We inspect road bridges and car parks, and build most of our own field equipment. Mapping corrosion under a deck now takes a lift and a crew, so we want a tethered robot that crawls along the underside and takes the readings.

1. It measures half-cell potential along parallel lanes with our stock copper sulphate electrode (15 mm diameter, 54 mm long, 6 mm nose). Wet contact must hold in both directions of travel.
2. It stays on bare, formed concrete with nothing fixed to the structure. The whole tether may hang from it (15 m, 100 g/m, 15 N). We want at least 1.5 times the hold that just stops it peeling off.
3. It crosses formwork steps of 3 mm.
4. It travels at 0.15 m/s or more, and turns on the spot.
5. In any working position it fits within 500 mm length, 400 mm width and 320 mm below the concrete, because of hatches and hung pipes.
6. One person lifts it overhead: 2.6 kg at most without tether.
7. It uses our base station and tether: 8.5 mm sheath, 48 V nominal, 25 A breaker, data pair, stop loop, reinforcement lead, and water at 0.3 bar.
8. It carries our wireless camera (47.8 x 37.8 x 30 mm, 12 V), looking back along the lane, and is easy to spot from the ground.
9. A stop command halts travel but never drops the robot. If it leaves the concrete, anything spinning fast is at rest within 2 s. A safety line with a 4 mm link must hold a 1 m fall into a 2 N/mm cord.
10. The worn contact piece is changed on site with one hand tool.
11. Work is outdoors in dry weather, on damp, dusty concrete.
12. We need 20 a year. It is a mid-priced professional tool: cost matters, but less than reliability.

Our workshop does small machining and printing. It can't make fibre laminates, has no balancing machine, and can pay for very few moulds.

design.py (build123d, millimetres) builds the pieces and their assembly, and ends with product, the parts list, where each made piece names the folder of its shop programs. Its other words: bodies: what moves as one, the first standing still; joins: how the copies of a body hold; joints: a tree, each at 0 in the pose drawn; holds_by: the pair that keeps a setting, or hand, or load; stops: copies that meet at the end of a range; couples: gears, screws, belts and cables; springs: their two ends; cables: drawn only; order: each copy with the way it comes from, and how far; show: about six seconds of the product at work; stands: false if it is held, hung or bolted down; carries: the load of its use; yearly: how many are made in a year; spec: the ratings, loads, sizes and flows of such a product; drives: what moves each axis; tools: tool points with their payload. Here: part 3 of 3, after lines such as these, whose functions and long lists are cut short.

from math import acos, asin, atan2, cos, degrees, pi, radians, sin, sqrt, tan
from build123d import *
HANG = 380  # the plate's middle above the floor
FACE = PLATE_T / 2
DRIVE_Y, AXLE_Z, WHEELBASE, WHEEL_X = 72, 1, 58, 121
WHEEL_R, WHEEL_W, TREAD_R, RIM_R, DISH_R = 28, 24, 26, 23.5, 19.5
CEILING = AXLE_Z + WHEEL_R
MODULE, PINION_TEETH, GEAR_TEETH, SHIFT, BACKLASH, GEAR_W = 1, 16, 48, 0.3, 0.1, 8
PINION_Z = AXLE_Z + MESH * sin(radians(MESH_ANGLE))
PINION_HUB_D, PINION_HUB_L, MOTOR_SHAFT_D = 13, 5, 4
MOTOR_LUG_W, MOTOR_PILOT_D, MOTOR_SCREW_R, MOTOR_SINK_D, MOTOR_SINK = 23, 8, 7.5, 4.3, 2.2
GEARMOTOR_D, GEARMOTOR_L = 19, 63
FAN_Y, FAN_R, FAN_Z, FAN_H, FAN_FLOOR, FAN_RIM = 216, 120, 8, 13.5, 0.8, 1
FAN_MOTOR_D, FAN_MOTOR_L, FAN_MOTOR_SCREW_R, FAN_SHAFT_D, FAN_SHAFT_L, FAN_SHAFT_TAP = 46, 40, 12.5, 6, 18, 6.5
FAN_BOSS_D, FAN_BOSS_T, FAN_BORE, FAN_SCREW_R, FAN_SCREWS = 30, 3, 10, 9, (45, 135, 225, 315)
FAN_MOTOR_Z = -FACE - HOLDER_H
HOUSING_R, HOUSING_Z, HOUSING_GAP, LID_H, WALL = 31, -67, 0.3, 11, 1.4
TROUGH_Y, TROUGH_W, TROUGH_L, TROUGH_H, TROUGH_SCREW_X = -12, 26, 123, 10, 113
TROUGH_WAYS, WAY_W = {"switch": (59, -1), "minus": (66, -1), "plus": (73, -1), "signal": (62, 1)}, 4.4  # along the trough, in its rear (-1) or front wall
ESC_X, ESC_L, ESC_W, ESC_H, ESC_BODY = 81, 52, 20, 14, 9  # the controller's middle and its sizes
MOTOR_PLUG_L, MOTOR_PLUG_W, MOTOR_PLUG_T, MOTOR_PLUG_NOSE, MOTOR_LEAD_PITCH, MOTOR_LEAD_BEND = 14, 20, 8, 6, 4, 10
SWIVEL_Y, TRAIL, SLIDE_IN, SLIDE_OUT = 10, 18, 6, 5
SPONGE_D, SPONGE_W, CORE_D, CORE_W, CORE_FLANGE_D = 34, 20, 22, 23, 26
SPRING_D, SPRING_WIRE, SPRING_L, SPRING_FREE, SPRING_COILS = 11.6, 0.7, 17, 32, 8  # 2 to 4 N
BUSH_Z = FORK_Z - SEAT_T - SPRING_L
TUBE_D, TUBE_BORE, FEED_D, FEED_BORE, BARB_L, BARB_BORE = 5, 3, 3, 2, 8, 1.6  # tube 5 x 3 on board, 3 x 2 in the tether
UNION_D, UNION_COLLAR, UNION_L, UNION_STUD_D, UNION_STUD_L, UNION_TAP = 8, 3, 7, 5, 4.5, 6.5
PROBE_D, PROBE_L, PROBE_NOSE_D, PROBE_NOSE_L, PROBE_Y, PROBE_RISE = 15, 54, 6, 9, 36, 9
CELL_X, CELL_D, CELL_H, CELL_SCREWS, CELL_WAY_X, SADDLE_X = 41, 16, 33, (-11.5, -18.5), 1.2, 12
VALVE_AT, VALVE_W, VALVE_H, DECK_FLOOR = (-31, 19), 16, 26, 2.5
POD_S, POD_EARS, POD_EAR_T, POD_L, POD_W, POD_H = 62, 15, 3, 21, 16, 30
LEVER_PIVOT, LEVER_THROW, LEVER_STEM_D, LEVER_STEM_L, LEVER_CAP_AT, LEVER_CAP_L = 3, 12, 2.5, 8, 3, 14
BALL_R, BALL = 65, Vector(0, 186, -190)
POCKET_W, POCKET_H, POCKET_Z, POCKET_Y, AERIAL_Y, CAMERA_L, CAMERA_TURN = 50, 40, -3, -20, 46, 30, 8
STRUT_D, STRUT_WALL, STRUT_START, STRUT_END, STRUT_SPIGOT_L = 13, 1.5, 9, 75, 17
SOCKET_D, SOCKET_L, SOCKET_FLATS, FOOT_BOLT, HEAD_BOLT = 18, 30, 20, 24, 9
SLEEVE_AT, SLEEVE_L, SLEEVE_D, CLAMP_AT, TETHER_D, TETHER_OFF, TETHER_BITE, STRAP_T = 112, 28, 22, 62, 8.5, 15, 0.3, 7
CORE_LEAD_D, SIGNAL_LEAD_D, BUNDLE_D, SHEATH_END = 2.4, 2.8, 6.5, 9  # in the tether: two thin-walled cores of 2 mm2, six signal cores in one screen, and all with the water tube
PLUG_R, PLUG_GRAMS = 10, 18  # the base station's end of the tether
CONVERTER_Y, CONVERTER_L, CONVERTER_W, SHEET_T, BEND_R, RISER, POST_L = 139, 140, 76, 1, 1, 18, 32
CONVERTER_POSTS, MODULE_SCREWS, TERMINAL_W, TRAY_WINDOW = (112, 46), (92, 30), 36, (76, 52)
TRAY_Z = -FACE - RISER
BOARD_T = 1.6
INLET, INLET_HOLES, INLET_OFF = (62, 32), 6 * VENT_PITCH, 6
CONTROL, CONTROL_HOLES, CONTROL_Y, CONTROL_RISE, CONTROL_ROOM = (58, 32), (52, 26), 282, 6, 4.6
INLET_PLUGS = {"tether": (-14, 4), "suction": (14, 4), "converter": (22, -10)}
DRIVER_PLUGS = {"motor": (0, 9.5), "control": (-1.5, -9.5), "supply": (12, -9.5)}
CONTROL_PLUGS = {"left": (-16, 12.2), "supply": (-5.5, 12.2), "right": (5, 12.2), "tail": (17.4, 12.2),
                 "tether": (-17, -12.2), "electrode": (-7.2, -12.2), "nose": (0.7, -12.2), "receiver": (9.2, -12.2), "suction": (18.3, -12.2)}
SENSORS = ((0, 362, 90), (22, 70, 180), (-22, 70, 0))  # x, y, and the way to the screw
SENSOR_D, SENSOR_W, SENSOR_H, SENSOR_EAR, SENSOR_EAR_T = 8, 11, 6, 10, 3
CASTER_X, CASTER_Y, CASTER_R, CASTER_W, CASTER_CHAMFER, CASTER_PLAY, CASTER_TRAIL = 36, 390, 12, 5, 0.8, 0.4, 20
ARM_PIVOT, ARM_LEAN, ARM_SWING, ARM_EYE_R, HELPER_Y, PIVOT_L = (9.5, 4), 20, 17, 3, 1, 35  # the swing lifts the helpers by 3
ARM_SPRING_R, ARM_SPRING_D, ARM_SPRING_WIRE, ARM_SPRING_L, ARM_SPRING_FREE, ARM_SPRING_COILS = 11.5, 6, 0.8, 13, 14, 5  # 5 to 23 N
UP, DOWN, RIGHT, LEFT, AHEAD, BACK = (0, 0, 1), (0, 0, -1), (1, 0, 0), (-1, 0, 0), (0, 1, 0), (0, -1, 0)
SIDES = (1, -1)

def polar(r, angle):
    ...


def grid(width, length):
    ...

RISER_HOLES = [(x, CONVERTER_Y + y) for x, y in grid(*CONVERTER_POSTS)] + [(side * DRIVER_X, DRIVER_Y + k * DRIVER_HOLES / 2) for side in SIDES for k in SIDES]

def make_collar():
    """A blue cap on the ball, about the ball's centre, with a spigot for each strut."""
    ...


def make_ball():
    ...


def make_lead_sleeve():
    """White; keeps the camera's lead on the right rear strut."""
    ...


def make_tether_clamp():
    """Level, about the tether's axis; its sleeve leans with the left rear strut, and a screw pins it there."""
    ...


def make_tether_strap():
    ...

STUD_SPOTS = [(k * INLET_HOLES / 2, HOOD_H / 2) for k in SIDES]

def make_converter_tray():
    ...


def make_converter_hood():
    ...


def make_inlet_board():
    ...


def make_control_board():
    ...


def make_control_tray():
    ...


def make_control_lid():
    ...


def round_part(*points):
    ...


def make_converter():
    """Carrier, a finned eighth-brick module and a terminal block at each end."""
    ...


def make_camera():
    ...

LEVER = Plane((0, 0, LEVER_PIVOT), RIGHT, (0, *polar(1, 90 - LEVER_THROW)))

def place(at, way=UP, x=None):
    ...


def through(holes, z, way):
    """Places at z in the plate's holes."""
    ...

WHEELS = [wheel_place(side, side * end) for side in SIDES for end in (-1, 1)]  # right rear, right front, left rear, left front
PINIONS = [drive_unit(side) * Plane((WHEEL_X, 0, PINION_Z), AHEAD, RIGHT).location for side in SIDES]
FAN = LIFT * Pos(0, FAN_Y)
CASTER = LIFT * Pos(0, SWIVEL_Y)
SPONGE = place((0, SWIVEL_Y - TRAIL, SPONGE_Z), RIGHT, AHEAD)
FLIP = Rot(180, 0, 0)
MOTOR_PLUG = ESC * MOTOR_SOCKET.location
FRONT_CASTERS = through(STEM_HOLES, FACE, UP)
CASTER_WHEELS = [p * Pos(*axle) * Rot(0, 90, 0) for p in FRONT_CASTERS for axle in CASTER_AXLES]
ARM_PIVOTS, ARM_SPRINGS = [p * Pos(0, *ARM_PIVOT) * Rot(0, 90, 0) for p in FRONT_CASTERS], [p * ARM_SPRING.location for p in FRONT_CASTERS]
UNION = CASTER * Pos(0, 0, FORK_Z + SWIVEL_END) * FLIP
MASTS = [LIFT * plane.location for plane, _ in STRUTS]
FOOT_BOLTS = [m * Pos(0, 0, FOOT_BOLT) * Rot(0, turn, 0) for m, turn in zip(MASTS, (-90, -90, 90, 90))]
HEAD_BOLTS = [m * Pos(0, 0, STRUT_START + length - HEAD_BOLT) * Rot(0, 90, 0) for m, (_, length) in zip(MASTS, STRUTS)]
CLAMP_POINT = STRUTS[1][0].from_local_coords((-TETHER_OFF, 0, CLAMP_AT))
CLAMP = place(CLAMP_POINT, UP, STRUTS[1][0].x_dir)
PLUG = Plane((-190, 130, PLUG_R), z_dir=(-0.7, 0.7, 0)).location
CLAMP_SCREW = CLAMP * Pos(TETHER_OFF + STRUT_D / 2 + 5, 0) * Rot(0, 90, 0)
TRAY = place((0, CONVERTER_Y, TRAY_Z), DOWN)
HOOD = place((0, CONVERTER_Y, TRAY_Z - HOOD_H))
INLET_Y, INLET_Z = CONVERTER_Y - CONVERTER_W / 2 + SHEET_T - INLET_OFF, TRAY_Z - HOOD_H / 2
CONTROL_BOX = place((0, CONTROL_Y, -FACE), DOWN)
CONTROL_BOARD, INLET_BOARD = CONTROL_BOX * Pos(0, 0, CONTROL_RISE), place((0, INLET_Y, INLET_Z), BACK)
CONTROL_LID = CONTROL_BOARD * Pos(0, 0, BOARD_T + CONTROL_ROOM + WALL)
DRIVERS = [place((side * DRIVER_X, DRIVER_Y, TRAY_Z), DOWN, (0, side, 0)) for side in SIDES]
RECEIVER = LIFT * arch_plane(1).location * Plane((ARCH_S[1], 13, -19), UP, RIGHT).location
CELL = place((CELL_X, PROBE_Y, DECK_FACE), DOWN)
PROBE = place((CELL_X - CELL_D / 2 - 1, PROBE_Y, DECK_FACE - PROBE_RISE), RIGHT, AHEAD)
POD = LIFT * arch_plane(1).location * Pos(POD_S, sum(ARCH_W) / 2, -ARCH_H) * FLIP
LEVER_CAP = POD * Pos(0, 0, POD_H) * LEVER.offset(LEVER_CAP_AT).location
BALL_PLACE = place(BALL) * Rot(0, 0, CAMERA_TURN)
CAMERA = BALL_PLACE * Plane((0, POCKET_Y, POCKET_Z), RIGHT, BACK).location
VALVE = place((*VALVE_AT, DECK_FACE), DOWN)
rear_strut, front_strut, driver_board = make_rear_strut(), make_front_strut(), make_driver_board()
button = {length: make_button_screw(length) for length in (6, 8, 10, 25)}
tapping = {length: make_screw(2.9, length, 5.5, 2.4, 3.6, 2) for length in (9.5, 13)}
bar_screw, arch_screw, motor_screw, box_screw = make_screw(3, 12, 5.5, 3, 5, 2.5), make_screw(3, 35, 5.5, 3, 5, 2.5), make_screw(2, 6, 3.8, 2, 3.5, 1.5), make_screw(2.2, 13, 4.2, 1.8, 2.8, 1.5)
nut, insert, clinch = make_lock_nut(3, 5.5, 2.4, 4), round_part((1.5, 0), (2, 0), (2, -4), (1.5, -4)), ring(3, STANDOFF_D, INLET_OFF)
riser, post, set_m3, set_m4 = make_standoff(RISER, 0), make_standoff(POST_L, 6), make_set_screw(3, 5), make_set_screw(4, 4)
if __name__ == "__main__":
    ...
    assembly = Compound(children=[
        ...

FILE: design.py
        *[POD * Pos(k * POD_EARS, 0, POD_EAR_T) * tapping[9.5] for k in SIDES],  # Pod screw
        *[m * Pos(0, 0, STRUT_START) * Rot(0, 0, turn) * rear_strut for m, turn in zip(MASTS, (180, 0))],  # Rear strut
        *[m * Pos(0, 0, STRUT_START) * front_strut for m in MASTS[2:]],  # Front strut
        *[p * Pos(0, 0, SOCKET_FLATS / 2) * button[25] for p in FOOT_BOLTS],  # Foot bolt
        *[p * FLIP * Pos(0, 0, SOCKET_FLATS / 2) * nut for p in FOOT_BOLTS],  # Foot nut
        *[p * Pos(0, 0, STRUT_D / 2) * tapping[13] for p in HEAD_BOLTS],  # Collar screw
        place(BALL) * make_collar(),  # Collar-1
        BALL_PLACE * make_ball(),  # Ball-1
        CAMERA * make_camera(),  # Camera-1
        CAMERA * Pos(10, -12, CAMERA_L) * round_part((0, 0), (5.5, 0), (5.5, 3), (4, 3), (3.5, 2.2), (0, 2.8)),  # Camera lens-1
        MASTS[0] * Pos(0, 0, SLEEVE_AT) * make_lead_sleeve(),  # Lead sleeve-1
        CLAMP * make_tether_clamp(),  # Tether clamp-1
        CLAMP_SCREW * insert,  # Clamp insert-1
        CLAMP_SCREW * button[8],  # Clamp screw-1
        CLAMP * make_tether_strap(),  # Tether strap-1
        *[CLAMP * Pos(0.5 - STRAP_T, k * (TETHER_D / 2 + 4)) * Rot(0, -90, 0) * tapping[13] for k in SIDES],  # Strap screw
        PLUG * round_part((0, 0), (5.5, 0), (7, 14), (PLUG_R - 1, 16), (PLUG_R - 1, 30), (PLUG_R, 30), (PLUG_R, 44), (7, 44), (7, 50), (6, 50), (6, 42), (0, 42)),  # Tether plug-1
        *[p * riser for p in through(RISER_HOLES, -FACE, DOWN)],  # Riser
        *[p * button[8] for p in through(RISER_HOLES, FACE, UP)],  # Riser screw
        TRAY * make_converter_tray(),  # Converter tray-1
        TRAY * Pos(0, 0, SHEET_T) * make_converter(),  # Converter-1
        *[TRAY * Pos(x, y) * FLIP * button[6] for x, y in grid(*MODULE_SCREWS)],  # Converter screw
        *[TRAY * Pos(x, y, SHEET_T) * post for x, y in grid(*CONVERTER_POSTS)],  # Hood post
        HOOD * make_converter_hood(),  # Converter hood-1

        *[HOOD * Pos(x, y) * FLIP * button[6] for x, y in grid(*CONVERTER_POSTS)],  # Hood screw
        *[place((x, INLET_Y + INLET_OFF, INLET_Z), BACK) * clinch for x, _ in STUD_SPOTS],  # Clinch standoff
        INLET_BOARD * make_inlet_board(),  # Inlet board-1
        *[place((x, INLET_Y - BOARD_T, INLET_Z), BACK) * button[6] for x, _ in STUD_SPOTS],  # Inlet screw
        *[p * driver_board for p in DRIVERS],  # Driver board
        *[p * button[6] for p in through(RISER_HOLES[4:], TRAY_Z - BOARD_T, DOWN)],  # Driver screw
        CONTROL_BOX * make_control_tray(),  # Control tray-1
        CONTROL_BOARD * make_control_board(),  # Control board-1
        CONTROL_LID * FLIP * make_control_lid(),  # Control lid-1
        *[CONTROL_LID * Pos(x, y) * box_screw for x, y in grid(*CONTROL_HOLES)],  # Box screw
    ])


def copies(name, *numbers):
    return [f"{name}-{n}" for n in numbers]


def run(name, count, first=1):
    return copies(name, *range(first, first + count))


def point(at, x=0, y=0, z=0):
    """A point of a place, in the product's frame."""
    return list((at * Pos(x, y, z)).position)


def way(at, x=0, y=0, z=1):
    return list(Vector(point(at, x, y, z)) - at.position)


def made(material, finish, folder=None, **more):
    return {"material": material, "finish": finish, "folder": folder, **more}


def tapped(d, pitch, spots, start, end):
    return [{"male": False, "d": d, "pitch": pitch, "from": [x, y, start], "to": [x, y, end]} for x, y in spots]


BLACK, GREEN, OLIVE, GREY, BRIGHT = "#26282b plastic", "#25b573 plastic", "#6f705c plastic", "#45494f plastic", "aluminium"
GEARMOTOR = "planetary gear motor 19 mm, 12 V 1 A, 50:1, 0.27 N m at 180 rpm, with magnetic encoder"
OUTRUNNER = "ventilated brushless outrunner motor 4116, 48 V 1000 W, 0.9 N m at 9000 rpm, with thermistor; two flats and M3 in the shaft"
ROTARY_UNION, MINI_CAMERA = "miniature PVDF rotary union for water, M5 to a barb for tube 5 x 3", "wireless mini camera 12 V 2 W"
PINION_SCREW_Z = -GEAR_W - PINION_HUB_L / 2

MADE = {
    "Chassis plate": made("phenolic laminate", "#2b2b28 plastic"),
    "Spar": made("aluminium 6063-T6", "black anodised aluminium"), "Cross member": made("PA12", GREEN),
    "Caster base": made("stainless steel 303", "stainless steel"), "Caster fork": made("PA12", BLACK), "Caster wheel": made("acetal (POM)", BLACK),
    "Caster arm": made("PA12", BLACK), "Caster spring": made("stainless steel 304", "stainless steel"),
    "Right arch": made("PA12", BLACK), "Left arch": made("PA12", BLACK), "Switch pod": made("PA12", BLACK),
    "Outer carrier": made("aluminium 6061-T6", BRIGHT), "Inner carrier": made("aluminium 6061-T6", BRIGHT), "Clamp bar": made("aluminium 6061-T6", BRIGHT),
    "Pinion": made("brass C360", "brass"), "Wheel axle": made("stainless steel 303", "stainless steel"), "Wheel hub": made("PA12", "#dcae3a plastic"),
    "Tyre": made("rubber NR", "black rubber"), "Wheel gear": made("acetal (POM)", "#e4e2da plastic"),
    "Impeller": made("aluminium 7075-T6", BRIGHT), "Impeller hub": made("aluminium 7075-T6", BRIGHT), "Impeller holder": made("aluminium 6061-T6", BRIGHT),
    "Impeller cover": made("PA12", BLACK), "Motor housing": made("PA12", BLACK), "Housing lid": made("PA12", BLACK),
    "Fork": made("resin", OLIVE), "Channel cover": made("resin", OLIVE), "Axle tab": made("resin", OLIVE), "Swivel axle": made("PBT-GF30", GREEN), "Guide bush": made("phosphor bronze", "bronze"),
    "Spring": made("stainless steel 304", "stainless steel"), "Stop collar": made("PA12", BLACK),
    "Electrode hub": made("acetal (POM)", GREY), "Electrode axle": made("PVC", GREY), "Flow cell": made("resin", "#d9d4b8 plastic"),
    "Sponge tyre": made("foam", "#7b7c68 foam"),  # open-cell sponge
    "Rear strut": made("PVC", GREY), "Front strut": made("PVC", GREY), "Collar": made("PA12", "#1c6fc0 plastic"), "Ball": made("foam", "#f7a6c6 foam"),
    "Lead sleeve": made("PA12", "#e6e6e0 plastic"), "Tether clamp": made("PA12", BLACK), "Tether strap": made("PA12", BLACK),
    "Converter tray": made("aluminium 5052-H32", BRIGHT), "Converter hood": made("aluminium 5052-H32", BRIGHT),
    "Inlet board": made("FR4", "#1f7a45 plastic"), "Driver board": made("FR4", "#1f7a45 plastic"), "Control board": made("FR4", "#1f7a45 plastic"),
    "Control tray": made("PA12", BLACK), "Control lid": made("PA12", BLACK),
}
STANDARD = {
    "ISO7380 M3x6": ("Holder screw", "Converter screw", "Hood screw", "Inlet screw", "Driver screw", "Sensor screw"),
    "ISO7380 M3x8": ("Impeller motor screw", "Impeller screw", "Cover screw", "Housing screw", "Carrier screw", "Member screw", "Riser screw", "Valve screw", "Tab screw", "Clamp screw"),
    "ISO7380 M3x10": ("Spar screw",), "ISO7380 M3x25": ("Foot bolt",),
    "ISO4762 M2x6": ("Gearmotor screw",), "ISO4762 M3x12": ("Bar screw",), "ISO4762 M3x20": ("Hub screw",), "ISO4762 M3x35": ("Arch screw",),
    "TAPPING 2.2x13": ("Box screw",), "TAPPING 2.9x9.5": ("Gear screw", "Lid screw", "Cell screw", "Pod screw"), "TAPPING 2.9x13": ("Strap screw", "Collar screw"),
    "ISO4026 M3x5": ("Set screw M3",), "ISO4026 M4x4": ("Set screw M4",), "ISO2338 3x12": ("Caster pin",), "ISO2338 3x35": ("Arm pivot",), "DIN6799 3.2": ("Circlip",),
    "ISO10511 M3": ("Caster nut", "Spar nut", "Arch nut", "Foot nut"),
    "INSERT M3x4": ("Cover insert", "Housing insert", "Member insert", "Set screw insert", "Tab insert", "Clamp insert"), "STANDOFF M3x6": ("Clinch standoff",),
    "BEARING 685": ("Bearing inner ring", "Bearing outer ring"), "BEARING 684": ("Swivel inner ring", "Swivel outer ring"), "ORING 6x1.5": ("O-ring",), "ORING 5x1.5": ("Axle O-ring",),
}
UNITS = {
    "Gearmotor": {"bought": GEARMOTOR, "finish": "steel", "grams": 58, "threads": tapped(2, 0.4, [(k * MOTOR_SCREW_R, 0) for k in SIDES], 0, -5)},
    "Gearmotor shaft": {"bought": GEARMOTOR, "finish": "steel", "grams": 3},
    "Impeller motor stator": {"bought": OUTRUNNER, "finish": "black anodised aluminium", "grams": 125, "threads": tapped(3, 0.5, [polar(FAN_MOTOR_SCREW_R, a) for a in FAN_SCREWS], 0, -6)},
    "Impeller motor rotor": {"bought": OUTRUNNER, "finish": "black anodised aluminium", "grams": 75, "threads": tapped(3, 0.5, [(0, 0)], FAN_SHAFT_L, FAN_SHAFT_L - FAN_SHAFT_TAP)},
    "Impeller controller": {"bought": "sensorless brushless speed controller 100 V 40 A, with current limit, regenerative brake, heat sink, thermistor input, on-off lead, "
                                      "and opto-isolated throttle, telemetry and latching brake input", "finish": BLACK, "grams": 40},
    "Motor plug": {"bought": "keyed latching plug, 3 poles of 30 A and 2 signal poles", "finish": BLACK, "grams": 4},
    "Surface sensor": {"bought": "sealed time-of-flight distance switch 5 V 30 mA, output high while nothing is within 50 mm", "finish": BLACK, "grams": 1.2,
                       "threads": tapped(3, 0.5, [(SENSOR_EAR, 0)], 0, SENSOR_EAR_T)},
    "Converter": {"bought": "isolated DC-DC converter 60 W, 36 to 75 V in and 100 V in a surge, 12 V 5 A out, with heat sink", "finish": "black anodised aluminium", "grams": 80, "threads": tapped(3, 0.5, grid(*MODULE_SCREWS), 0, 7)},
    "Union rotor": {"bought": ROTARY_UNION, "finish": "#d8dcdc plastic", "grams": 1, "threads": [{"male": True, "d": UNION_STUD_D, "pitch": 0.8, "from": [0, 0, 0], "to": [0, 0, -UNION_STUD_L]}]},
    "Union body": {"bought": ROTARY_UNION, "finish": "#d8dcdc plastic", "grams": 1},
    "Suction switch": {"bought": "miniature double-pole toggle switch 30 V 3 A with locking lever (pull to move), M6 bush", "finish": "steel", "grams": 5.5,
                       "threads": [{"male": True, "d": 6, "pitch": 0.75, "from": [0, 0, -3], "to": [0, 0, 5]},
                                   {"male": True, "d": LEVER_STEM_D, "pitch": 0.45, "from": point(LEVER.location, z=LEVER_CAP_AT), "to": point(LEVER.location, z=LEVER_STEM_L)}]},
    "Lever cap": {"bought": "pull cap for a toggle switch's locking lever, M2.5", "finish": "black anodised aluminium", "grams": 0.5, "threads": tapped(LEVER_STEM_D, 0.45, [(0, 0)], 0, LEVER_STEM_L - LEVER_CAP_AT + 1)},
    "Switch nut": {"bought": "panel nut M6 x 0.75", "finish": "steel", "grams": 0.4, "threads": tapped(6, 0.75, [(0, 0)], 0, 2)},
    "Tether plug": {"bought": "keyed circular hybrid plug, 60 V 30 A, 6 signal poles and a water coupling", "finish": BLACK, "grams": PLUG_GRAMS},
    "Receiver": {"bought": "radio control receiver 2.4 GHz, 5 V", "finish": BLACK, "grams": 4},
    "Camera": {"bought": MINI_CAMERA, "finish": "#b5338c plastic", "grams": 36}, "Camera lens": {"bought": MINI_CAMERA, "finish": "#101010 plastic", "grams": 2},
    "Reference electrode": {"bought": "copper sulphate reference electrode 15 x 54, porous plug", "finish": BLACK, "grams": 30},
    "Feed valve": {"bought": "miniature PVDF needle valve, barbs for tube 3 x 2 in and 5 x 3 out", "finish": "#cfc8b0 plastic", "grams": 7, "threads": tapped(3, 0.5, [(0, 0)], 0, 7)},
    "Lip seal": {"bought": "rotary shaft seal 5 x 9 x 2", "material": "rubber EPDM", "finish": "black rubber", "grams": 0.2},
    "Riser": {"bought": "aluminium hex standoff M3 x 18, female", "material": "aluminium 6061-T6", "finish": BRIGHT, "grams": 1, "threads": tapped(3, 0.5, [(0, 0)], 0, 8) + tapped(3, 0.5, [(0, 0)], RISER, RISER - 8)},
    "Hood post": {"bought": "aluminium hex standoff M3 x 32, male-female", "material": "aluminium 6061-T6", "finish": BRIGHT, "grams": 2,
                  "threads": tapped(3, 0.5, [(0, 0)], POST_L, POST_L - 8) + [{"male": True, "d": 3, "pitch": 0.5, "from": [0, 0, 0], "to": [0, 0, -6]}]},
}

WHEEL_NAMES = ("right rear wheel", "right front wheel", "left rear wheel", "left front wheel")
HANDS = ("right", "left")
CASTER_WHEEL_NAMES = [(f"{hand} caster" if k == 1 else f"{hand} caster arm", f"{hand} caster wheel {k}") for hand in HANDS for k in (1, 2, 3)]


# ---------------------------------------------------------------- order of assembly

def put(names, direction, travel=30, **more):
    return {"put": [names] if isinstance(names, str) else names, "from": list(direction), "travel": travel, **more}


def group(name, first, *steps):
    return {"group": name, "steps": [{"put": [first]}, *steps]}


def bearing(n):
    return [f"Bearing inner ring-{n}", f"Bearing outer ring-{n}"]


def wheel_steps(n):
    at = WHEELS[n - 1]
    out, back = way(at), way(at, z=-1)
    return group(f"wheel {n}", f"Wheel hub-{n}", put(bearing(2 * n - 1), back), put(bearing(2 * n), out), put(f"Tyre-{n}", out), put(f"Wheel gear-{n}", back),
                 put(run("Gear screw", 3, 3 * n - 2), back), put(f"Wheel axle-{n}", back, 50), {"put": [f"Circlip-{n}"], "path": [way(at, 0, -7, 0), way(at, z=20)]})


def drive_steps(n):
    out, back = way(PINIONS[n - 1]), way(PINIONS[n - 1], z=-1)
    return [group(f"drive {n}", f"Inner carrier-{n}", put([f"Gearmotor-{n}", f"Gearmotor shaft-{n}"], back), put(run("Gearmotor screw", 2, 2 * n - 1), out),
                  put(f"Pinion-{n}", out), put(f"Set screw M3-{n}", way(PINIONS[n - 1], 1, 0, 0), 10),
                  wheel_steps(2 * n - 1), put(f"@wheel {2 * n - 1}", out), wheel_steps(2 * n), put(f"@wheel {2 * n}", out), put(f"Outer carrier-{n}", out)),
            {"put": [f"@drive {n}"], "path": [[0, 0, -CEILING - 3], way(PINIONS[n - 1], z=160)]},
            put(run("Carrier screw", 2, 2 * n - 1), UP), put(f"Clamp bar-{n}", UP, 40), put(run("Bar screw", 3, 3 * n - 2), UP)]


def caster_steps(n):
    """The arm, with its wheels, goes on along its spring; the pivot is pressed in last."""
    ahead, (middle, right, left) = way(ARM_SPRINGS[n - 1]), range(3 * n - 2, 3 * n + 1)
    arm = group(f"arm {n}", f"Caster arm-{n}", put(f"Caster pin-{right}", RIGHT), put(f"Caster pin-{left}", LEFT),
                *({"put": [f"Caster wheel-{k}"], "path": [[-side * (CASTER_W + 0.2), 0, 0], [0, -30, 0]]} for k, side in zip((right, left), SIDES)))
    return [group(f"caster {n}", f"Caster fork-{n}", put(bearing(n + 10), DOWN), put([f"Swivel inner ring-{n}", f"Swivel outer ring-{n}"], UP), put(f"Caster base-{n}", DOWN),
                  {"put": [f"Circlip-{n + 4}"], "path": [[0, -7, 0], [0, 0, 20]]}, put(f"Caster wheel-{middle}", BACK), put(f"Caster pin-{middle}", LEFT, 25),
                  put(f"Caster spring-{n}", ahead), arm, put(f"@arm {n}", ahead, 45), put(f"Arm pivot-{n}", RIGHT, 40)), put(f"@caster {n}", UP)]


def foot_steps(n):
    return [put(f"Foot bolt-{n}", way(FOOT_BOLTS[n - 1]), 26), put(f"Foot nut-{n}", way(FOOT_BOLTS[n - 1], z=-1), 8)]


def collar_steps(*numbers):
    return [put(f"Collar screw-{n}", way(HEAD_BOLTS[n - 1]), 15) for n in numbers]


def along(n, sign=1):
    return way(MASTS[n - 1], z=sign)


ORDER = [
    {"put": ["Chassis plate-1"]},
    put(run("Spar", 2), DOWN), put(run("Spar screw", 2), UP), put(run("Spar nut", 2), DOWN), *caster_steps(1), *caster_steps(2), put(run("Caster nut", 2), DOWN),
    put(run("Riser screw", 8), UP), put(run("Riser", 8), DOWN), put(run("Surface sensor", 3), DOWN), put(run("Sensor screw", 3), UP),
    group("cover", "Impeller cover-1", put(run("Cover insert", 6), DOWN)), put("@cover", UP, 40), put(run("Cover screw", 6), DOWN),
    group("suction motor", "Impeller holder-1", put(["Impeller motor stator-1", "Impeller motor rotor-1"], DOWN), put(run("Impeller motor screw", 4), UP),
          put("Impeller hub-1", UP), put("Hub screw-1", UP), put("Set screw M4-1", RIGHT), put("Set screw M4-2", LEFT)),
    put("@suction motor", DOWN, 60), put(run("Holder screw", 3), UP),
    group("housing", "Motor housing-1", put(run("Housing insert", 3), UP), put("Impeller controller-1", DOWN)), put("@housing", DOWN, 80), put(run("Housing screw", 3), UP),
    {"put": ["Motor plug-1"], "path": [[-MOTOR_PLUG_NOSE - 1, 0, 0], [0, 0, -30]]}, put("Housing lid-1", DOWN), put(run("Lid screw", 3), DOWN), put("Control tray-1", DOWN),
    group("converter", "Converter tray-1", put("Converter-1", DOWN, 40), put(run("Converter screw", 4), UP)), put("@converter", DOWN, 70), put(run("Hood post", 4), DOWN, 45),
    group("hood", "Converter hood-1", put(run("Clinch standoff", 2), AHEAD, 12), put("Inlet board-1", BACK), put(run("Inlet screw", 2), BACK)), put("@hood", DOWN, 70), put(run("Hood screw", 4), DOWN),
    group("cage", "Cross member-1", put(run("Member insert", 6), UP), put("Set screw insert-2", DOWN), put("Guide bush-1", UP, 50),
          put("Flow cell-1", DOWN), put(run("Cell screw", 2), DOWN),
          put("Rear strut-1", along(1), 40), *foot_steps(1), put("Lead sleeve-1", along(1), 100), put("Rear strut-2", along(2), 40),
          group("tether clamp", "Tether clamp-1", put("Clamp insert-1", way(CLAMP, 1, 0, 0)), put("Tether strap-1", way(CLAMP, -1, 0, 0)), put(run("Strap screw", 2), way(CLAMP, -1, 0, 0))), put("@tether clamp", along(2), 170),
          put("Collar-1", along(1), 40, aside={"Rear strut-2": along(2, -45)}), *foot_steps(2), put("Clamp screw-1", way(CLAMP, 1, 0, 0), 10),
          put("Feed valve-1", DOWN, 50), put("Valve screw-1", UP),
          *collar_steps(1, 2), put("Front strut-1", along(3, -1)), put("Front strut-2", along(4, -1)), *collar_steps(3, 4),
          put("Right arch-1", along(3, -1), 40), put("Left arch-1", along(4, -1), 40), *foot_steps(3), *foot_steps(4)),
    put("@cage", DOWN, 120), put(run("Member screw", 6), UP), put(run("Arch screw", 4), DOWN, 50), put(run("Arch nut", 4), UP),
    group("pod", "Switch pod-1", put("Suction switch-1", UP), put("Switch nut-1", DOWN), put("Lever cap-1", way(LEVER_CAP))), put("@pod", DOWN), put(run("Pod screw", 2), DOWN), put("Receiver-1", way(RECEIVER)),
    group("electrode wheel", "Electrode hub-1", put("Lip seal-1", RIGHT), put("Lip seal-2", LEFT), put(bearing(9), LEFT), put(bearing(10), RIGHT), put("Sponge tyre-1", RIGHT)),
    group("electrode caster", "Fork-1", put("Tab insert-1", LEFT), put("Axle O-ring-1", RIGHT, 10), put("Channel cover-1", RIGHT), put("Swivel axle-1", DOWN), put("@electrode wheel", UP),
          group("wet axle", "Axle tab-1", put("Electrode axle-1", RIGHT)), put("@wet axle", LEFT, 45), put("Tab screw-1", LEFT), put("Spring-1", DOWN, 60)),
    put("@electrode caster", UP, 100), group("stop", "Stop collar-1", put("Set screw insert-1", BACK)), put("@stop", DOWN), put("Set screw M3-3", BACK), put(["Union rotor-1", "Union body-1"], DOWN),
    put("Ball-1", DOWN, 50), put(["Camera-1", "Camera lens-1"], way(CAMERA), 60),
    # Drives, impeller, control and driver boards and electrode go in last, so that each can be changed with the cage in place.
    # For the impeller's motor the cage comes off as one, by ten screws.
    *drive_steps(1), *drive_steps(2),
    put("Impeller-1", UP, 40), put(run("Impeller screw", 4), UP),
    put("Control board-1", DOWN, 40), put("Control lid-1", DOWN), put(run("Box screw", 4), DOWN),
    put(run("Driver board", 2), DOWN, 50), put(run("Driver screw", 4), DOWN),
    put("O-ring-1", LEFT, 8), {"put": ["Reference electrode-1"], "path": [[-36, 0, 0], [0, 14, 0], [0, 0, -60]]}, put("Set screw M3-4", DOWN),
    put("Tether plug-1", BACK),
]


# ---------------------------------------------------------------- cables

def cable(d, finish, *spots, last="frame"):
    """Through places and points of the chassis. A place gives the lead's direction by its z, and may stand at either end."""
    points = [s.position if isinstance(s, Location) else Vector(s) + (0, 0, HANG) for s in spots]
    ways = [(points[min(k + 1, len(points) - 1)] - p).normalized() + (p - points[k - 1]).normalized() if 0 < k < len(points) - 1 else points[k + 1] - p if k == 0 else p - points[k - 1] for k, p in enumerate(points)]
    ways = [Vector(way(s)) * (1 if Vector(way(s)).dot(w) > 0 else -1) if isinstance(s, Location) else w.normalized() for s, w in zip(spots, ways)]
    return {"d": d, "finish": finish, "through": [["frame" if k < len(points) - 1 else last, list(p), list(w)] for k, (p, w) in enumerate(zip(points, ways))]}


def plug(board, spot, height=BOARD_T):
    return board * Pos(*spot, height)


def terminal(end, y):
    """On the converter's right (1) or left (-1) terminal block."""
    return place((end * (CONVERTER_L / 2 + 2), CONVERTER_Y + y, TRAY_Z - 18), (end, 0, 0))


def inlet(name, pole=0):
    """The back of a plug on the inlet board."""
    x, y = INLET_PLUGS[name]
    return INLET_BOARD * Pos(x, y + pole * 3.6, BOARD_T + (16 if pole else 7))


def trough_way(name, out):
    """Into the trough by its notch, from so far outside, to the controller's side."""
    x, wall = TROUGH_WAYS[name]
    return [place((x, FAN_Y + TROUGH_Y + wall * y, HOUSING_Z + WAY_W / 2), AHEAD) for y in (TROUGH_W / 2 + out, ESC_W / 2)]


def motor_lead(n):
    """The nth of four leads that lie side by side: out of the stator's foot, down the duct, and into the back of the plug."""
    y, r, back = TROUGH_Y + (n - 1.5) * MOTOR_LEAD_PITCH, MOTOR_LEAD_BEND, ESC_X - ESC_L / 2 - MOTOR_PLUG_L
    foot, low, x = FAN_MOTOR_Z - 4.5, MOTOR_PLUG.position.Z - HANG, back - r
    bend = min(r, x - sqrt(FAN_MOTOR_D**2 / 4 - y**2))
    start = [place((sqrt(FAN_MOTOR_D**2 / 4 - y**2), FAN_Y + y, foot), RIGHT)] if bend == r else []
    return [*start, *(FAN * Pos(x - bend, y, foot - bend) * Rot(0, a, 0) * Pos(0, 0, bend) * Rot(0, 90, 0) for a in (0, 45, 90)),
            *(FAN * Pos(back, y, low + r) * Rot(0, a, 0) * Pos(0, 0, -r) * Rot(0, 90, 0) for a in (90, 45, 0))]


def from_tether(d, angle):
    """A lead's place in the bundle, where the sheath ends above the clamp."""
    return place(CLAMP_POINT + (*polar((BUNDLE_D - d) / 2, angle), SHEATH_END))


def sensor_lead(n):
    """Out of the side of a surface sensor that looks toward the control board."""
    x, y, _ = SENSORS[n]
    return place((x, y + (SENSOR_W if y < CONTROL_Y else -SENSOR_W) / 2, -FACE - SENSOR_H + 2), AHEAD)


def control(name, aside=0):
    """Out of a plug of the control board, through the lid."""
    return [Pos(aside, 0) * plug(CONTROL_BOARD, CONTROL_PLUGS[name], z) for z in (BOARD_T, BOARD_T + CONTROL_ROOM + 4)]


def cord(tilt, offset):
    """Tied round the ball."""
    r = sqrt((BALL_R + 0.8) ** 2 - offset**2)
    return cable(1.2, "#d9548f plastic", *[place(BALL) * Rot(tilt, 0, 0) * Pos(0, 0, offset) * Rot(0, 0, 90 + a) * Pos(r, 0) * Rot(90, 0, 0) for a in range(0, 360, 30)],
                 place(BALL) * Rot(tilt, 0, 0) * Pos(0, 0, offset) * Rot(0, 0, 89) * Pos(r, 0) * Rot(90, 0, 0))


RED, DARK, YELLOW, CLEAR = "#b8283c rubber", "black rubber", "#d8b020 rubber", "#d8dcdc plastic"

# Supply: the base station gives 54 V from a rectifier with a 48 V buffer battery across it, behind a guarded main switch and a 25 A breaker for the tether.
# The tether's 2 mm2 cores (0.26 ohm there and back) leave 49 V at the inlet board. Running takes 915 W, 18.6 A, three quarters of that board's 25 A fuse;
# the impeller at its controller's limit of 1.1 N m, with the converter at full load, takes 26 A for two seconds. A short on board draws 150 A from the battery, and opens the fuse in 0.1 s.
# The surge diode holds 93.6 V at 32 A; the controller, the converter and the bulk capacitor behind it bear 100 V.
# 48 V 25 A from the inlet board, by the thick red and black pair, to the impeller's controller (100 V 40 A); three phases and a thermistor pair, on one keyed plug, to the outrunner.
# 48 V 1.5 A from the inlet board, through a 3 A fuse, to the converter.
# 12 V 5 A from the converter to each driver board (3 A fuse; DRV8871, limited to 2 A; six cores to its gear motor and encoder), the control board (0.5 A fuse) and the camera (fused lead).
# 5 V 0.3 A from the control board's step-down converter to its chips, both encoders, the receiver and the three surface sensors.
# The control board sends PWM to both drivers and the impeller's controller, and takes the encoders, the receiver, the reference electrode, the surface sensors, the controller's speed and temperatures,
# and the tether's six signal cores: RS-485, ground, the stop loop and the reinforcement's lead. Converter, throttle and the base station's line driver are isolated, so the measurement floats.
# Stop: the button at the base station opens the loop that feeds a relay on each driver board, which takes the motor off its bridge and shorts it. On a lost link the bridges short it.
# Suction stays on while the robot hangs: the controller holds its speed if the throttle is lost. The locking switch on the right arch, both poles in parallel, stops it; so does the main switch.
# Off the concrete: once all three surface sensors see nothing, a gate on the control board drives the controller's brake input. The controller then can't start, and a running rotor is braked
# at 1.1 N m, in 1 s, as it is by the switch; it stays off until the switch is worked again. Braking feeds 14 A back into the battery, and lifts the inlet to 58 V. There is no holding brake.
# The tether comes off at two plugs, the valve's barb and its strap. A safety line is linked to the eye in the plate's left edge; the arches don't bear a fall.
CABLES = [
    cable(TETHER_D, DARK, PLUG, (-124, 68, 24 - HANG), (-100, 56, -295), (-99, 56, -215), (-91, 56, -167), (-78, 55, -120), CLAMP * Pos(0, 0, -22), CLAMP * Pos(0, 0, SHEATH_END)),
    cable(CORE_LEAD_D, RED, from_tether(CORE_LEAD_D, 50), (-69, 67, -19), (-46, 65, -13), (-22, 62, -19), inlet("tether", 1)),
    cable(CORE_LEAD_D, DARK, from_tether(CORE_LEAD_D, 230), (-76, 55, -19), (-62, 55, -12), (-42, 57, -17), (-21, 63, -27), inlet("tether", -1)),
    *[cable(3, colour, inlet("suction", k), (23, 64, -28 + 3 * k), (48, 66, -23 + 2 * k), (75, 86, -28 + 2 * k), (94, 120, -48 + 2 * k), (94 + k, 150, -62 + 2 * k), (76 + 5 * k, 171, -68),
            *trough_way(pole, 4)) for k, colour, pole in zip(SIDES, (RED, DARK), ("plus", "minus"))],
    cable(2.4, RED, inlet("converter"), (29, 77, -46), (52, 80, -35), (76, 100, -35), (84, 118, -38), terminal(1, -11)),
    *[cable(d, colour, *motor_lead(n)) for n, (d, colour) in enumerate(((3, RED), (3, YELLOW), (3, DARK), (2, CLEAR)))],  # phases U, V and W, and the thermistor pair
    cable(2, RED, *[POD * Pos(x, 0, POD_H - 18) * Rot(0, 90, 0) for x in (-5, -POD_L / 2 - 2)], (130, 179, -77), (100, 186, -80), (60, 186, -83), (22, 176, -98), (18, 168, -88), (48, 176, -70), *trough_way("switch", 4)),
    cable(2, DARK, *control("suction"), (26, 288, -30), (44, 262, -38), (58, 238, -58), *trough_way("signal", 4)),
    cable(2, DARK, *control("receiver"), (18, 301, -28), (70, 298, -24), (102, 285, -14), RECEIVER * Pos(5, 0, 7)),
    cable(1.2, DARK, RECEIVER * Pos(-8, 0, 7), (120, 287, -29), (158, 310, -34)),  # the aerial
    cable(2, DARK, *control("nose"), (1, 303, -27), (1, 325, -13), sensor_lead(0)),
    cable(2, DARK, sensor_lead(1), (26, 130, -5), (43, 184, -5), (42, 228, -6), (33, 246, -17), (23, 259, -28), *control("tail", 1.2)[::-1]),
    cable(2, DARK, sensor_lead(2), (-24, 130, -5), (-37, 184, -5), (-37, 230, -5), (-22, 251, -8), (-3, 255, -17), (9, 260, -27), *control("tail", -1.2)[::-1]),
    cable(3, DARK, *control("right"), (15, 262, -35), (46, 236, -27), (68, 188, -23), (75, 166, -30), (76, 146, -36), plug(DRIVERS[0], DRIVER_PLUGS["control"])),
    cable(3, DARK, *control("left"), (-29, 264, -33), (-48, 232, -23), (-68, 188, -23), (-79, 166, -32), (-79, 146, -36), plug(DRIVERS[1], DRIVER_PLUGS["control"])),
    *[cable(3, DARK, plug(board, DRIVER_PLUGS["motor"]), (side * 96, 124, -36), (side * 84, 100, -28), (side * 60, 80, -19), place((side * 43, DRIVE_Y, -2)), place((side * 43, DRIVE_Y, PINION_Z - GEARMOTOR_D / 2 + 1.5)))
      for side, board in zip(SIDES, DRIVERS)],
    cable(2.4, RED, terminal(1, 2), (91, 139, -41), (96, 150, -46), (85, 159, -42), plug(DRIVERS[0], DRIVER_PLUGS["supply"])),
    cable(2.4, RED, terminal(-1, 8), (-84, 141, -41), (-83, 126, -37), plug(DRIVERS[1], DRIVER_PLUGS["supply"])),
    cable(2, RED, terminal(-1, 14), (-84, 161, -42), (-72, 190, -32), (-38, 238, -32), (-15, 260, -31), *control("supply")[::-1]),
    # The signal lead leaves the sheath above the clamp with the others, and hangs down behind the tether in a slack loop.
    cable(SIGNAL_LEAD_D, DARK, from_tether(SIGNAL_LEAD_D, 140), (-89, 69, -23), place((-96, 78, -34)), (-93, 76, -58), (-85, 71, -81), (-62, 52, -101), (-41, 44, -109), (-30, 42, -98), (-38, 48, -78), (-44, 68, -40),
          (-44, 104, -11), (-44, 180, -11), (-44, 236, -14), (-41, 282, -27), (-28, 296, -32), *control("tether")[::-1]),
    cable(2, DARK, PROBE * Pos(0, 0, PROBE_NOSE_L - PROBE_L), (-22, 44, -46), (-15, 62, -54), (-4, 66, -80), (22, 70, -94), (31, 73, -70), (35, 83, -34), (30, 104, -13), (-4, 140, -12), (-36, 184, -12), (-38, 240, -12),
          (-37, 296, -14), (-20, 309, -26), (-10, 302, -28), *control("electrode")[::-1]),
    cable(2, "#6a2a2c rubber", terminal(1, -3), (86, 132, -46), (85, 100, -42), (72, 72, -40), *[MASTS[0] * Pos(0, STRUT_D / 2 + 1.5, z) for z in (SLEEVE_AT - 26, SLEEVE_AT + SLEEVE_L + 6)],
          (20, 120, -114), (14, 121, -134), BALL + (22, -59, 44), BALL + (29, -58, 22), BALL + (25, -59, 11), CAMERA * Pos(6, 13, CAMERA_L)),
    cable(1.6, "#6a2a2c rubber", terminal(-1, -8), (-84, 122, -46), (-66, 96, -56), (-44, 96, -70), (-30, 95, -94), (-33, 98, -114), (-42, 114, -128), BALL + (-31, -56, 42), BALL + (-17, -62, 28),
          BALL + (-14, -65, 13), CAMERA * Pos(-10, 13, CAMERA_L)),  # the camera's return
    cable(FEED_D, CLEAR, from_tether(FEED_D, 320), (-75, 51, -22), (-68, 38, -21), (-64, 25, -37), VALVE * Pos(-VALVE_W / 2 - BARB_L, 0, VALVE_H - 5) * Rot(0, 90, 0)),
    cable(TUBE_D, CLEAR, VALVE * Pos(0, -VALVE_W / 2 - BARB_L, VALVE_H - 5) * Rot(90, 0, 0), (-22, 53, -57), (6, 64, -55), (32, 68, -46),
          CELL * Pos(CELL_WAY_X, -CELL_D / 2 - BARB_L, PROBE_RISE) * Rot(90, 0, 0)),  # the feed tube
    cable(TUBE_D, CLEAR, CELL * Pos(0, 0, CELL_H + BARB_L), (36, 32, -96), (15, 18, -108), (1, 11, -95), UNION * Pos(0, 0, UNION_COLLAR + UNION_L + BARB_L), last="union"),  # the link tube
    cord(27, 7), cord(-27, -5),
]


HALF_TRACK = WHEEL_X + WHEEL_W / 2
SPIN_SWIVEL = 90 + degrees(asin(TRAIL / (DRIVE_Y - SWIVEL_Y)))  # of the electrode, when the robot turns on the spot


def moment(seconds, impeller, ahead, turned=0, back=0, electrode=0, casters=0, slide=0, arms=0):
    def rolled(arm, radius, backward=1):
        return round(degrees((ahead + backward * back + radians(turned) * arm) / radius))

    return {"seconds": seconds, "steady": True, "move": {
        "impeller": impeller, "right rear wheel": rolled(HALF_TRACK, WHEEL_R, -1), "left rear wheel": rolled(-HALF_TRACK, WHEEL_R, -1),
        "electrode.turn": round(electrode), "union": -round(electrode), "electrode.slide": slide, "electrode wheel": rolled(DRIVE_Y - SWIVEL_Y, SPONGE_D / 2),
        **{f"{hand} caster": casters for hand in HANDS}, **{f"{hand} caster arm": arms for hand in HANDS}, **{name: rolled(CASTER_Y - DRIVE_Y, CASTER_R) for _, name in CASTER_WHEEL_NAMES}}}


def flow(start, end):
    return {"of": "water", "bar": 0.3, "in": start, "out": end, "bore": 1.5}


product = {
    "name": "C2D2 vortex climbing robot for corrosion mapping",
    "yearly": 20,
    "pieces": {**{name: {**piece, "folder": name.lower().replace(" ", "_")} for name, piece in MADE.items()},
               **{name: {"bought": size, **({} if size.startswith(("INSERT", "ORING")) else {"finish": "stainless steel"})} for size, names in STANDARD.items() for name in names}, **UNITS},
    "bodies": {
        "frame": ["Chassis plate-1"],
        "impeller": ["Impeller-1", "Impeller hub-1", "Hub screw-1", "Impeller motor rotor-1", *run("Impeller screw", 4), *run("Set screw M4", 2)],
        **{f"{hand} pinion": [f"Pinion-{n}", f"Gearmotor shaft-{n}", f"Set screw M3-{n}"] for n, hand in enumerate(HANDS, 1)},
        **{name: [f"Wheel hub-{n}", f"Tyre-{n}", f"Wheel gear-{n}", *run("Gear screw", 3, 3 * n - 2), *run("Bearing outer ring", 2, 2 * n - 1)] for n, name in enumerate(WHEEL_NAMES, 1)},
        "electrode caster": ["Fork-1", "Channel cover-1", "Swivel axle-1", "Stop collar-1", "Set screw insert-1", "Set screw M3-3", "Electrode axle-1", "Axle tab-1", "Tab insert-1", "Tab screw-1",
                             "Axle O-ring-1", "Union rotor-1", *run("Bearing inner ring", 2, 9)],
        "union": ["Union body-1"],
        "electrode wheel": ["Electrode hub-1", "Sponge tyre-1", *run("Lip seal", 2), *run("Bearing outer ring", 2, 9)],
        **{f"{hand} caster": [f"Caster fork-{n}", f"Caster pin-{3 * n - 2}", f"Arm pivot-{n}", f"Caster spring-{n}", f"Bearing outer ring-{n + 10}", f"Swivel outer ring-{n}"] for n, hand in enumerate(HANDS, 1)},
        **{f"{hand} caster arm": [f"Caster arm-{n}", *run("Caster pin", 2, 3 * n - 1)] for n, hand in enumerate(HANDS, 1)},
        **{name: [f"Caster wheel-{n}"] for n, (_, name) in enumerate(CASTER_WHEEL_NAMES, 1)},
    },

    "joins": [
        *[[f"Wheel axle-{n}", f"Inner carrier-{(n + 1) // 2}", "glue"] for n in range(1, 5)], *[[f"Tyre-{n}", f"Wheel hub-{n}", "glue"] for n in range(1, 5)],
        *[[f"Bearing outer ring-{n}", f"Wheel hub-{(n + 1) // 2}", "glue"] for n in range(1, 9)],
        *[[f"Circlip-{n}", name, "snap"] for n, name in enumerate(run("Wheel axle", 4) + run("Caster base", 2), 1)],
        *[[name, f"Caster fork-{n}", "glue"] for n in (1, 2) for name in (f"Bearing outer ring-{n + 10}", f"Swivel outer ring-{n}")],
        *[[name, f"Caster fork-{n}", "press"] for n in (1, 2) for name in (f"Caster pin-{3 * n - 2}", f"Arm pivot-{n}")],
        *[[name, f"Caster arm-{n}", "press"] for n in (1, 2) for name in run("Caster pin", 2, 3 * n - 1)],
        *[[name, "Electrode hub-1", "press"] for name in (*run("Bearing outer ring", 2, 9), *run("Lip seal", 2), "Sponge tyre-1")],
        *[[name, "Impeller cover-1", "press"] for name in run("Cover insert", 6)], *[[name, "Motor housing-1", "press"] for name in run("Housing insert", 3)],
        *[[name, "Cross member-1", "press"] for name in run("Member insert", 6)], *[[name, "Converter hood-1", "press"] for name in run("Clinch standoff", 2)],
        *[[name, "Fork-1", "glue"] for name in ("Channel cover-1", "Swivel axle-1", "Tab insert-1")], ["Electrode axle-1", "Axle tab-1", "glue"],
        *[[f"Set screw insert-{n}", name, "press"] for n, name in enumerate(("Stop collar-1", "Cross member-1"), 1)], ["Clamp insert-1", "Tether clamp-1", "press"],
        *[[name, "Chassis plate-1", "glue"] for name in (*run("Spar", 2), "Control tray-1")], ["Guide bush-1", "Cross member-1", "glue"],
        ["Impeller controller-1", "Motor housing-1", "glue"], ["Motor plug-1", "Impeller controller-1", "press"], ["Receiver-1", "Right arch-1", "glue"],
        ["Ball-1", "Collar-1", "glue"], ["Camera-1", "Ball-1", "glue"], ["Lead sleeve-1", "Rear strut-1", "glue"],
    ],
    "joints": [
        {"name": "impeller", "type": "hinge", "on": "frame", "moves": "impeller", "at": point(FAN), "axis": UP},
        *[{"name": name, "type": "hinge", "on": "frame", "moves": name, "at": point(at), "axis": RIGHT} for name, at in zip(WHEEL_NAMES, WHEELS)],
        *[{"name": f"{hand} pinion", "type": "hinge", "on": "frame", "moves": f"{hand} pinion", "at": point(at), "axis": RIGHT} for hand, at in zip(HANDS, PINIONS)],
        {"name": "electrode", "type": "turn-slide", "on": "frame", "moves": "electrode caster", "at": point(CASTER, z=BUSH_Z), "axis": UP,
         "range": {"slide": [-SLIDE_IN, SLIDE_OUT]}, "holds_by": "load"},  # the concrete presses it in; it swivels all round
        {"name": "union", "type": "hinge", "on": "electrode caster", "moves": "union", "at": point(UNION), "axis": UP},
        {"name": "electrode wheel", "type": "hinge", "on": "electrode caster", "moves": "electrode wheel", "at": point(SPONGE), "axis": RIGHT},
        *[{"name": f"{hand} caster", "type": "hinge", "on": "frame", "moves": f"{hand} caster", "at": point(at), "axis": UP} for hand, at in zip(HANDS, FRONT_CASTERS)],
        *[{"name": f"{hand} caster arm", "type": "hinge", "on": f"{hand} caster", "moves": f"{hand} caster arm", "at": point(at), "axis": RIGHT, "range": [0, ARM_SWING]} for hand, at in zip(HANDS, ARM_PIVOTS)],
        *[{"name": name, "type": "hinge", "on": carrier, "moves": name, "at": point(at), "axis": RIGHT} for (carrier, name), at in zip(CASTER_WHEEL_NAMES, CASTER_WHEELS)],
    ],
    "stops": [
        {"joint": "electrode.slide", "at": -SLIDE_IN, "between": ["Swivel axle-1", "Guide bush-1"]}, {"joint": "electrode.slide", "at": SLIDE_OUT, "between": ["Stop collar-1", "Guide bush-1"]},
        *[{"joint": f"{hand} caster arm", "at": at, "between": [f"Caster arm-{n}", f"Caster fork-{n}"]} for n, hand in enumerate(HANDS, 1) for at in (0, ARM_SWING)],
    ],
    "couples": [couple for n, hand in enumerate(HANDS, 1) for couple in (
        {"follows": f"{hand} pinion", "drive": f"{hand} rear wheel", "ratio": -GEAR_TEETH / PINION_TEETH, "between": [f"Pinion-{n}", f"Wheel gear-{2 * n - 1}"]},
        {"follows": f"{hand} front wheel", "drive": f"{hand} pinion", "ratio": -PINION_TEETH / GEAR_TEETH, "between": [f"Wheel gear-{2 * n}", f"Pinion-{n}"]})],
    "springs": [{"copy": "Spring-1", "from": ["frame", point(CASTER, z=BUSH_Z)], "to": ["electrode caster", point(CASTER, z=BUSH_Z + SPRING_L)]},
                *[{"copy": f"Caster spring-{n}", "from": [f"{hand} caster", point(at)], "to": [f"{hand} caster arm", point(at, z=ARM_SPRING_L)]} for n, (hand, at) in enumerate(zip(HANDS, ARM_SPRINGS), 1)]],
    "drives": [
        {"joint": "impeller", "by": ["Impeller motor stator-1", "Impeller motor rotor-1"], "rated": 0.9, "peak": 1.1, "speed": 54000, "brake": False},
        *[{"joint": f"{hand} rear wheel", "by": [f"Gearmotor-{n}", f"Gearmotor shaft-{n}"], "rated": 0.7, "peak": 1.3, "speed": 360, "brake": False} for n, hand in enumerate(HANDS, 1)],
    ],
    "tools": [{"on": "Cross member-1", "at": point(SPONGE, y=SPONGE_D / 2), "payload_kg": 1.5}],  # the electrode's contact; the load is the hanging tether
    "cables": CABLES,
    "order": ORDER,
    "show": [moment(0.5, 400, 0), moment(0.9, 1400, 150, slide=-4, arms=ARM_SWING - 1), moment(0.5, 2000, 230, slide=3),
             moment(0.5, 2600, 230, 30, electrode=-SPIN_SWIVEL, casters=90), moment(1, 3800, 230, 90, electrode=-SPIN_SWIVEL, casters=90), moment(0.9, 4900, 370, 90),
             moment(0.9, 6000, 370, 90, back=140, electrode=-180, casters=180), moment(0.8, 7000, 370, 90, back=270, electrode=-180, casters=180)],
    "stands": False,  # it hangs from the concrete by its suction
    "carries": [{"on": ["Tether clamp-1"], "newtons": 15}],
    "spec": {"grams": 2300 + PLUG_GRAMS, "volts": 48, "watts": 920,
             "flows": [flow(point(CELL, CELL_WAY_X, 1 - CELL_D / 2 - BARB_L, PROBE_RISE), point(CELL, z=CELL_H + BARB_L - 1)),
                       flow(point(UNION, z=UNION_COLLAR + UNION_L + BARB_L - 1), point(SPONGE, CORE_D / 2 - 2))]},
}
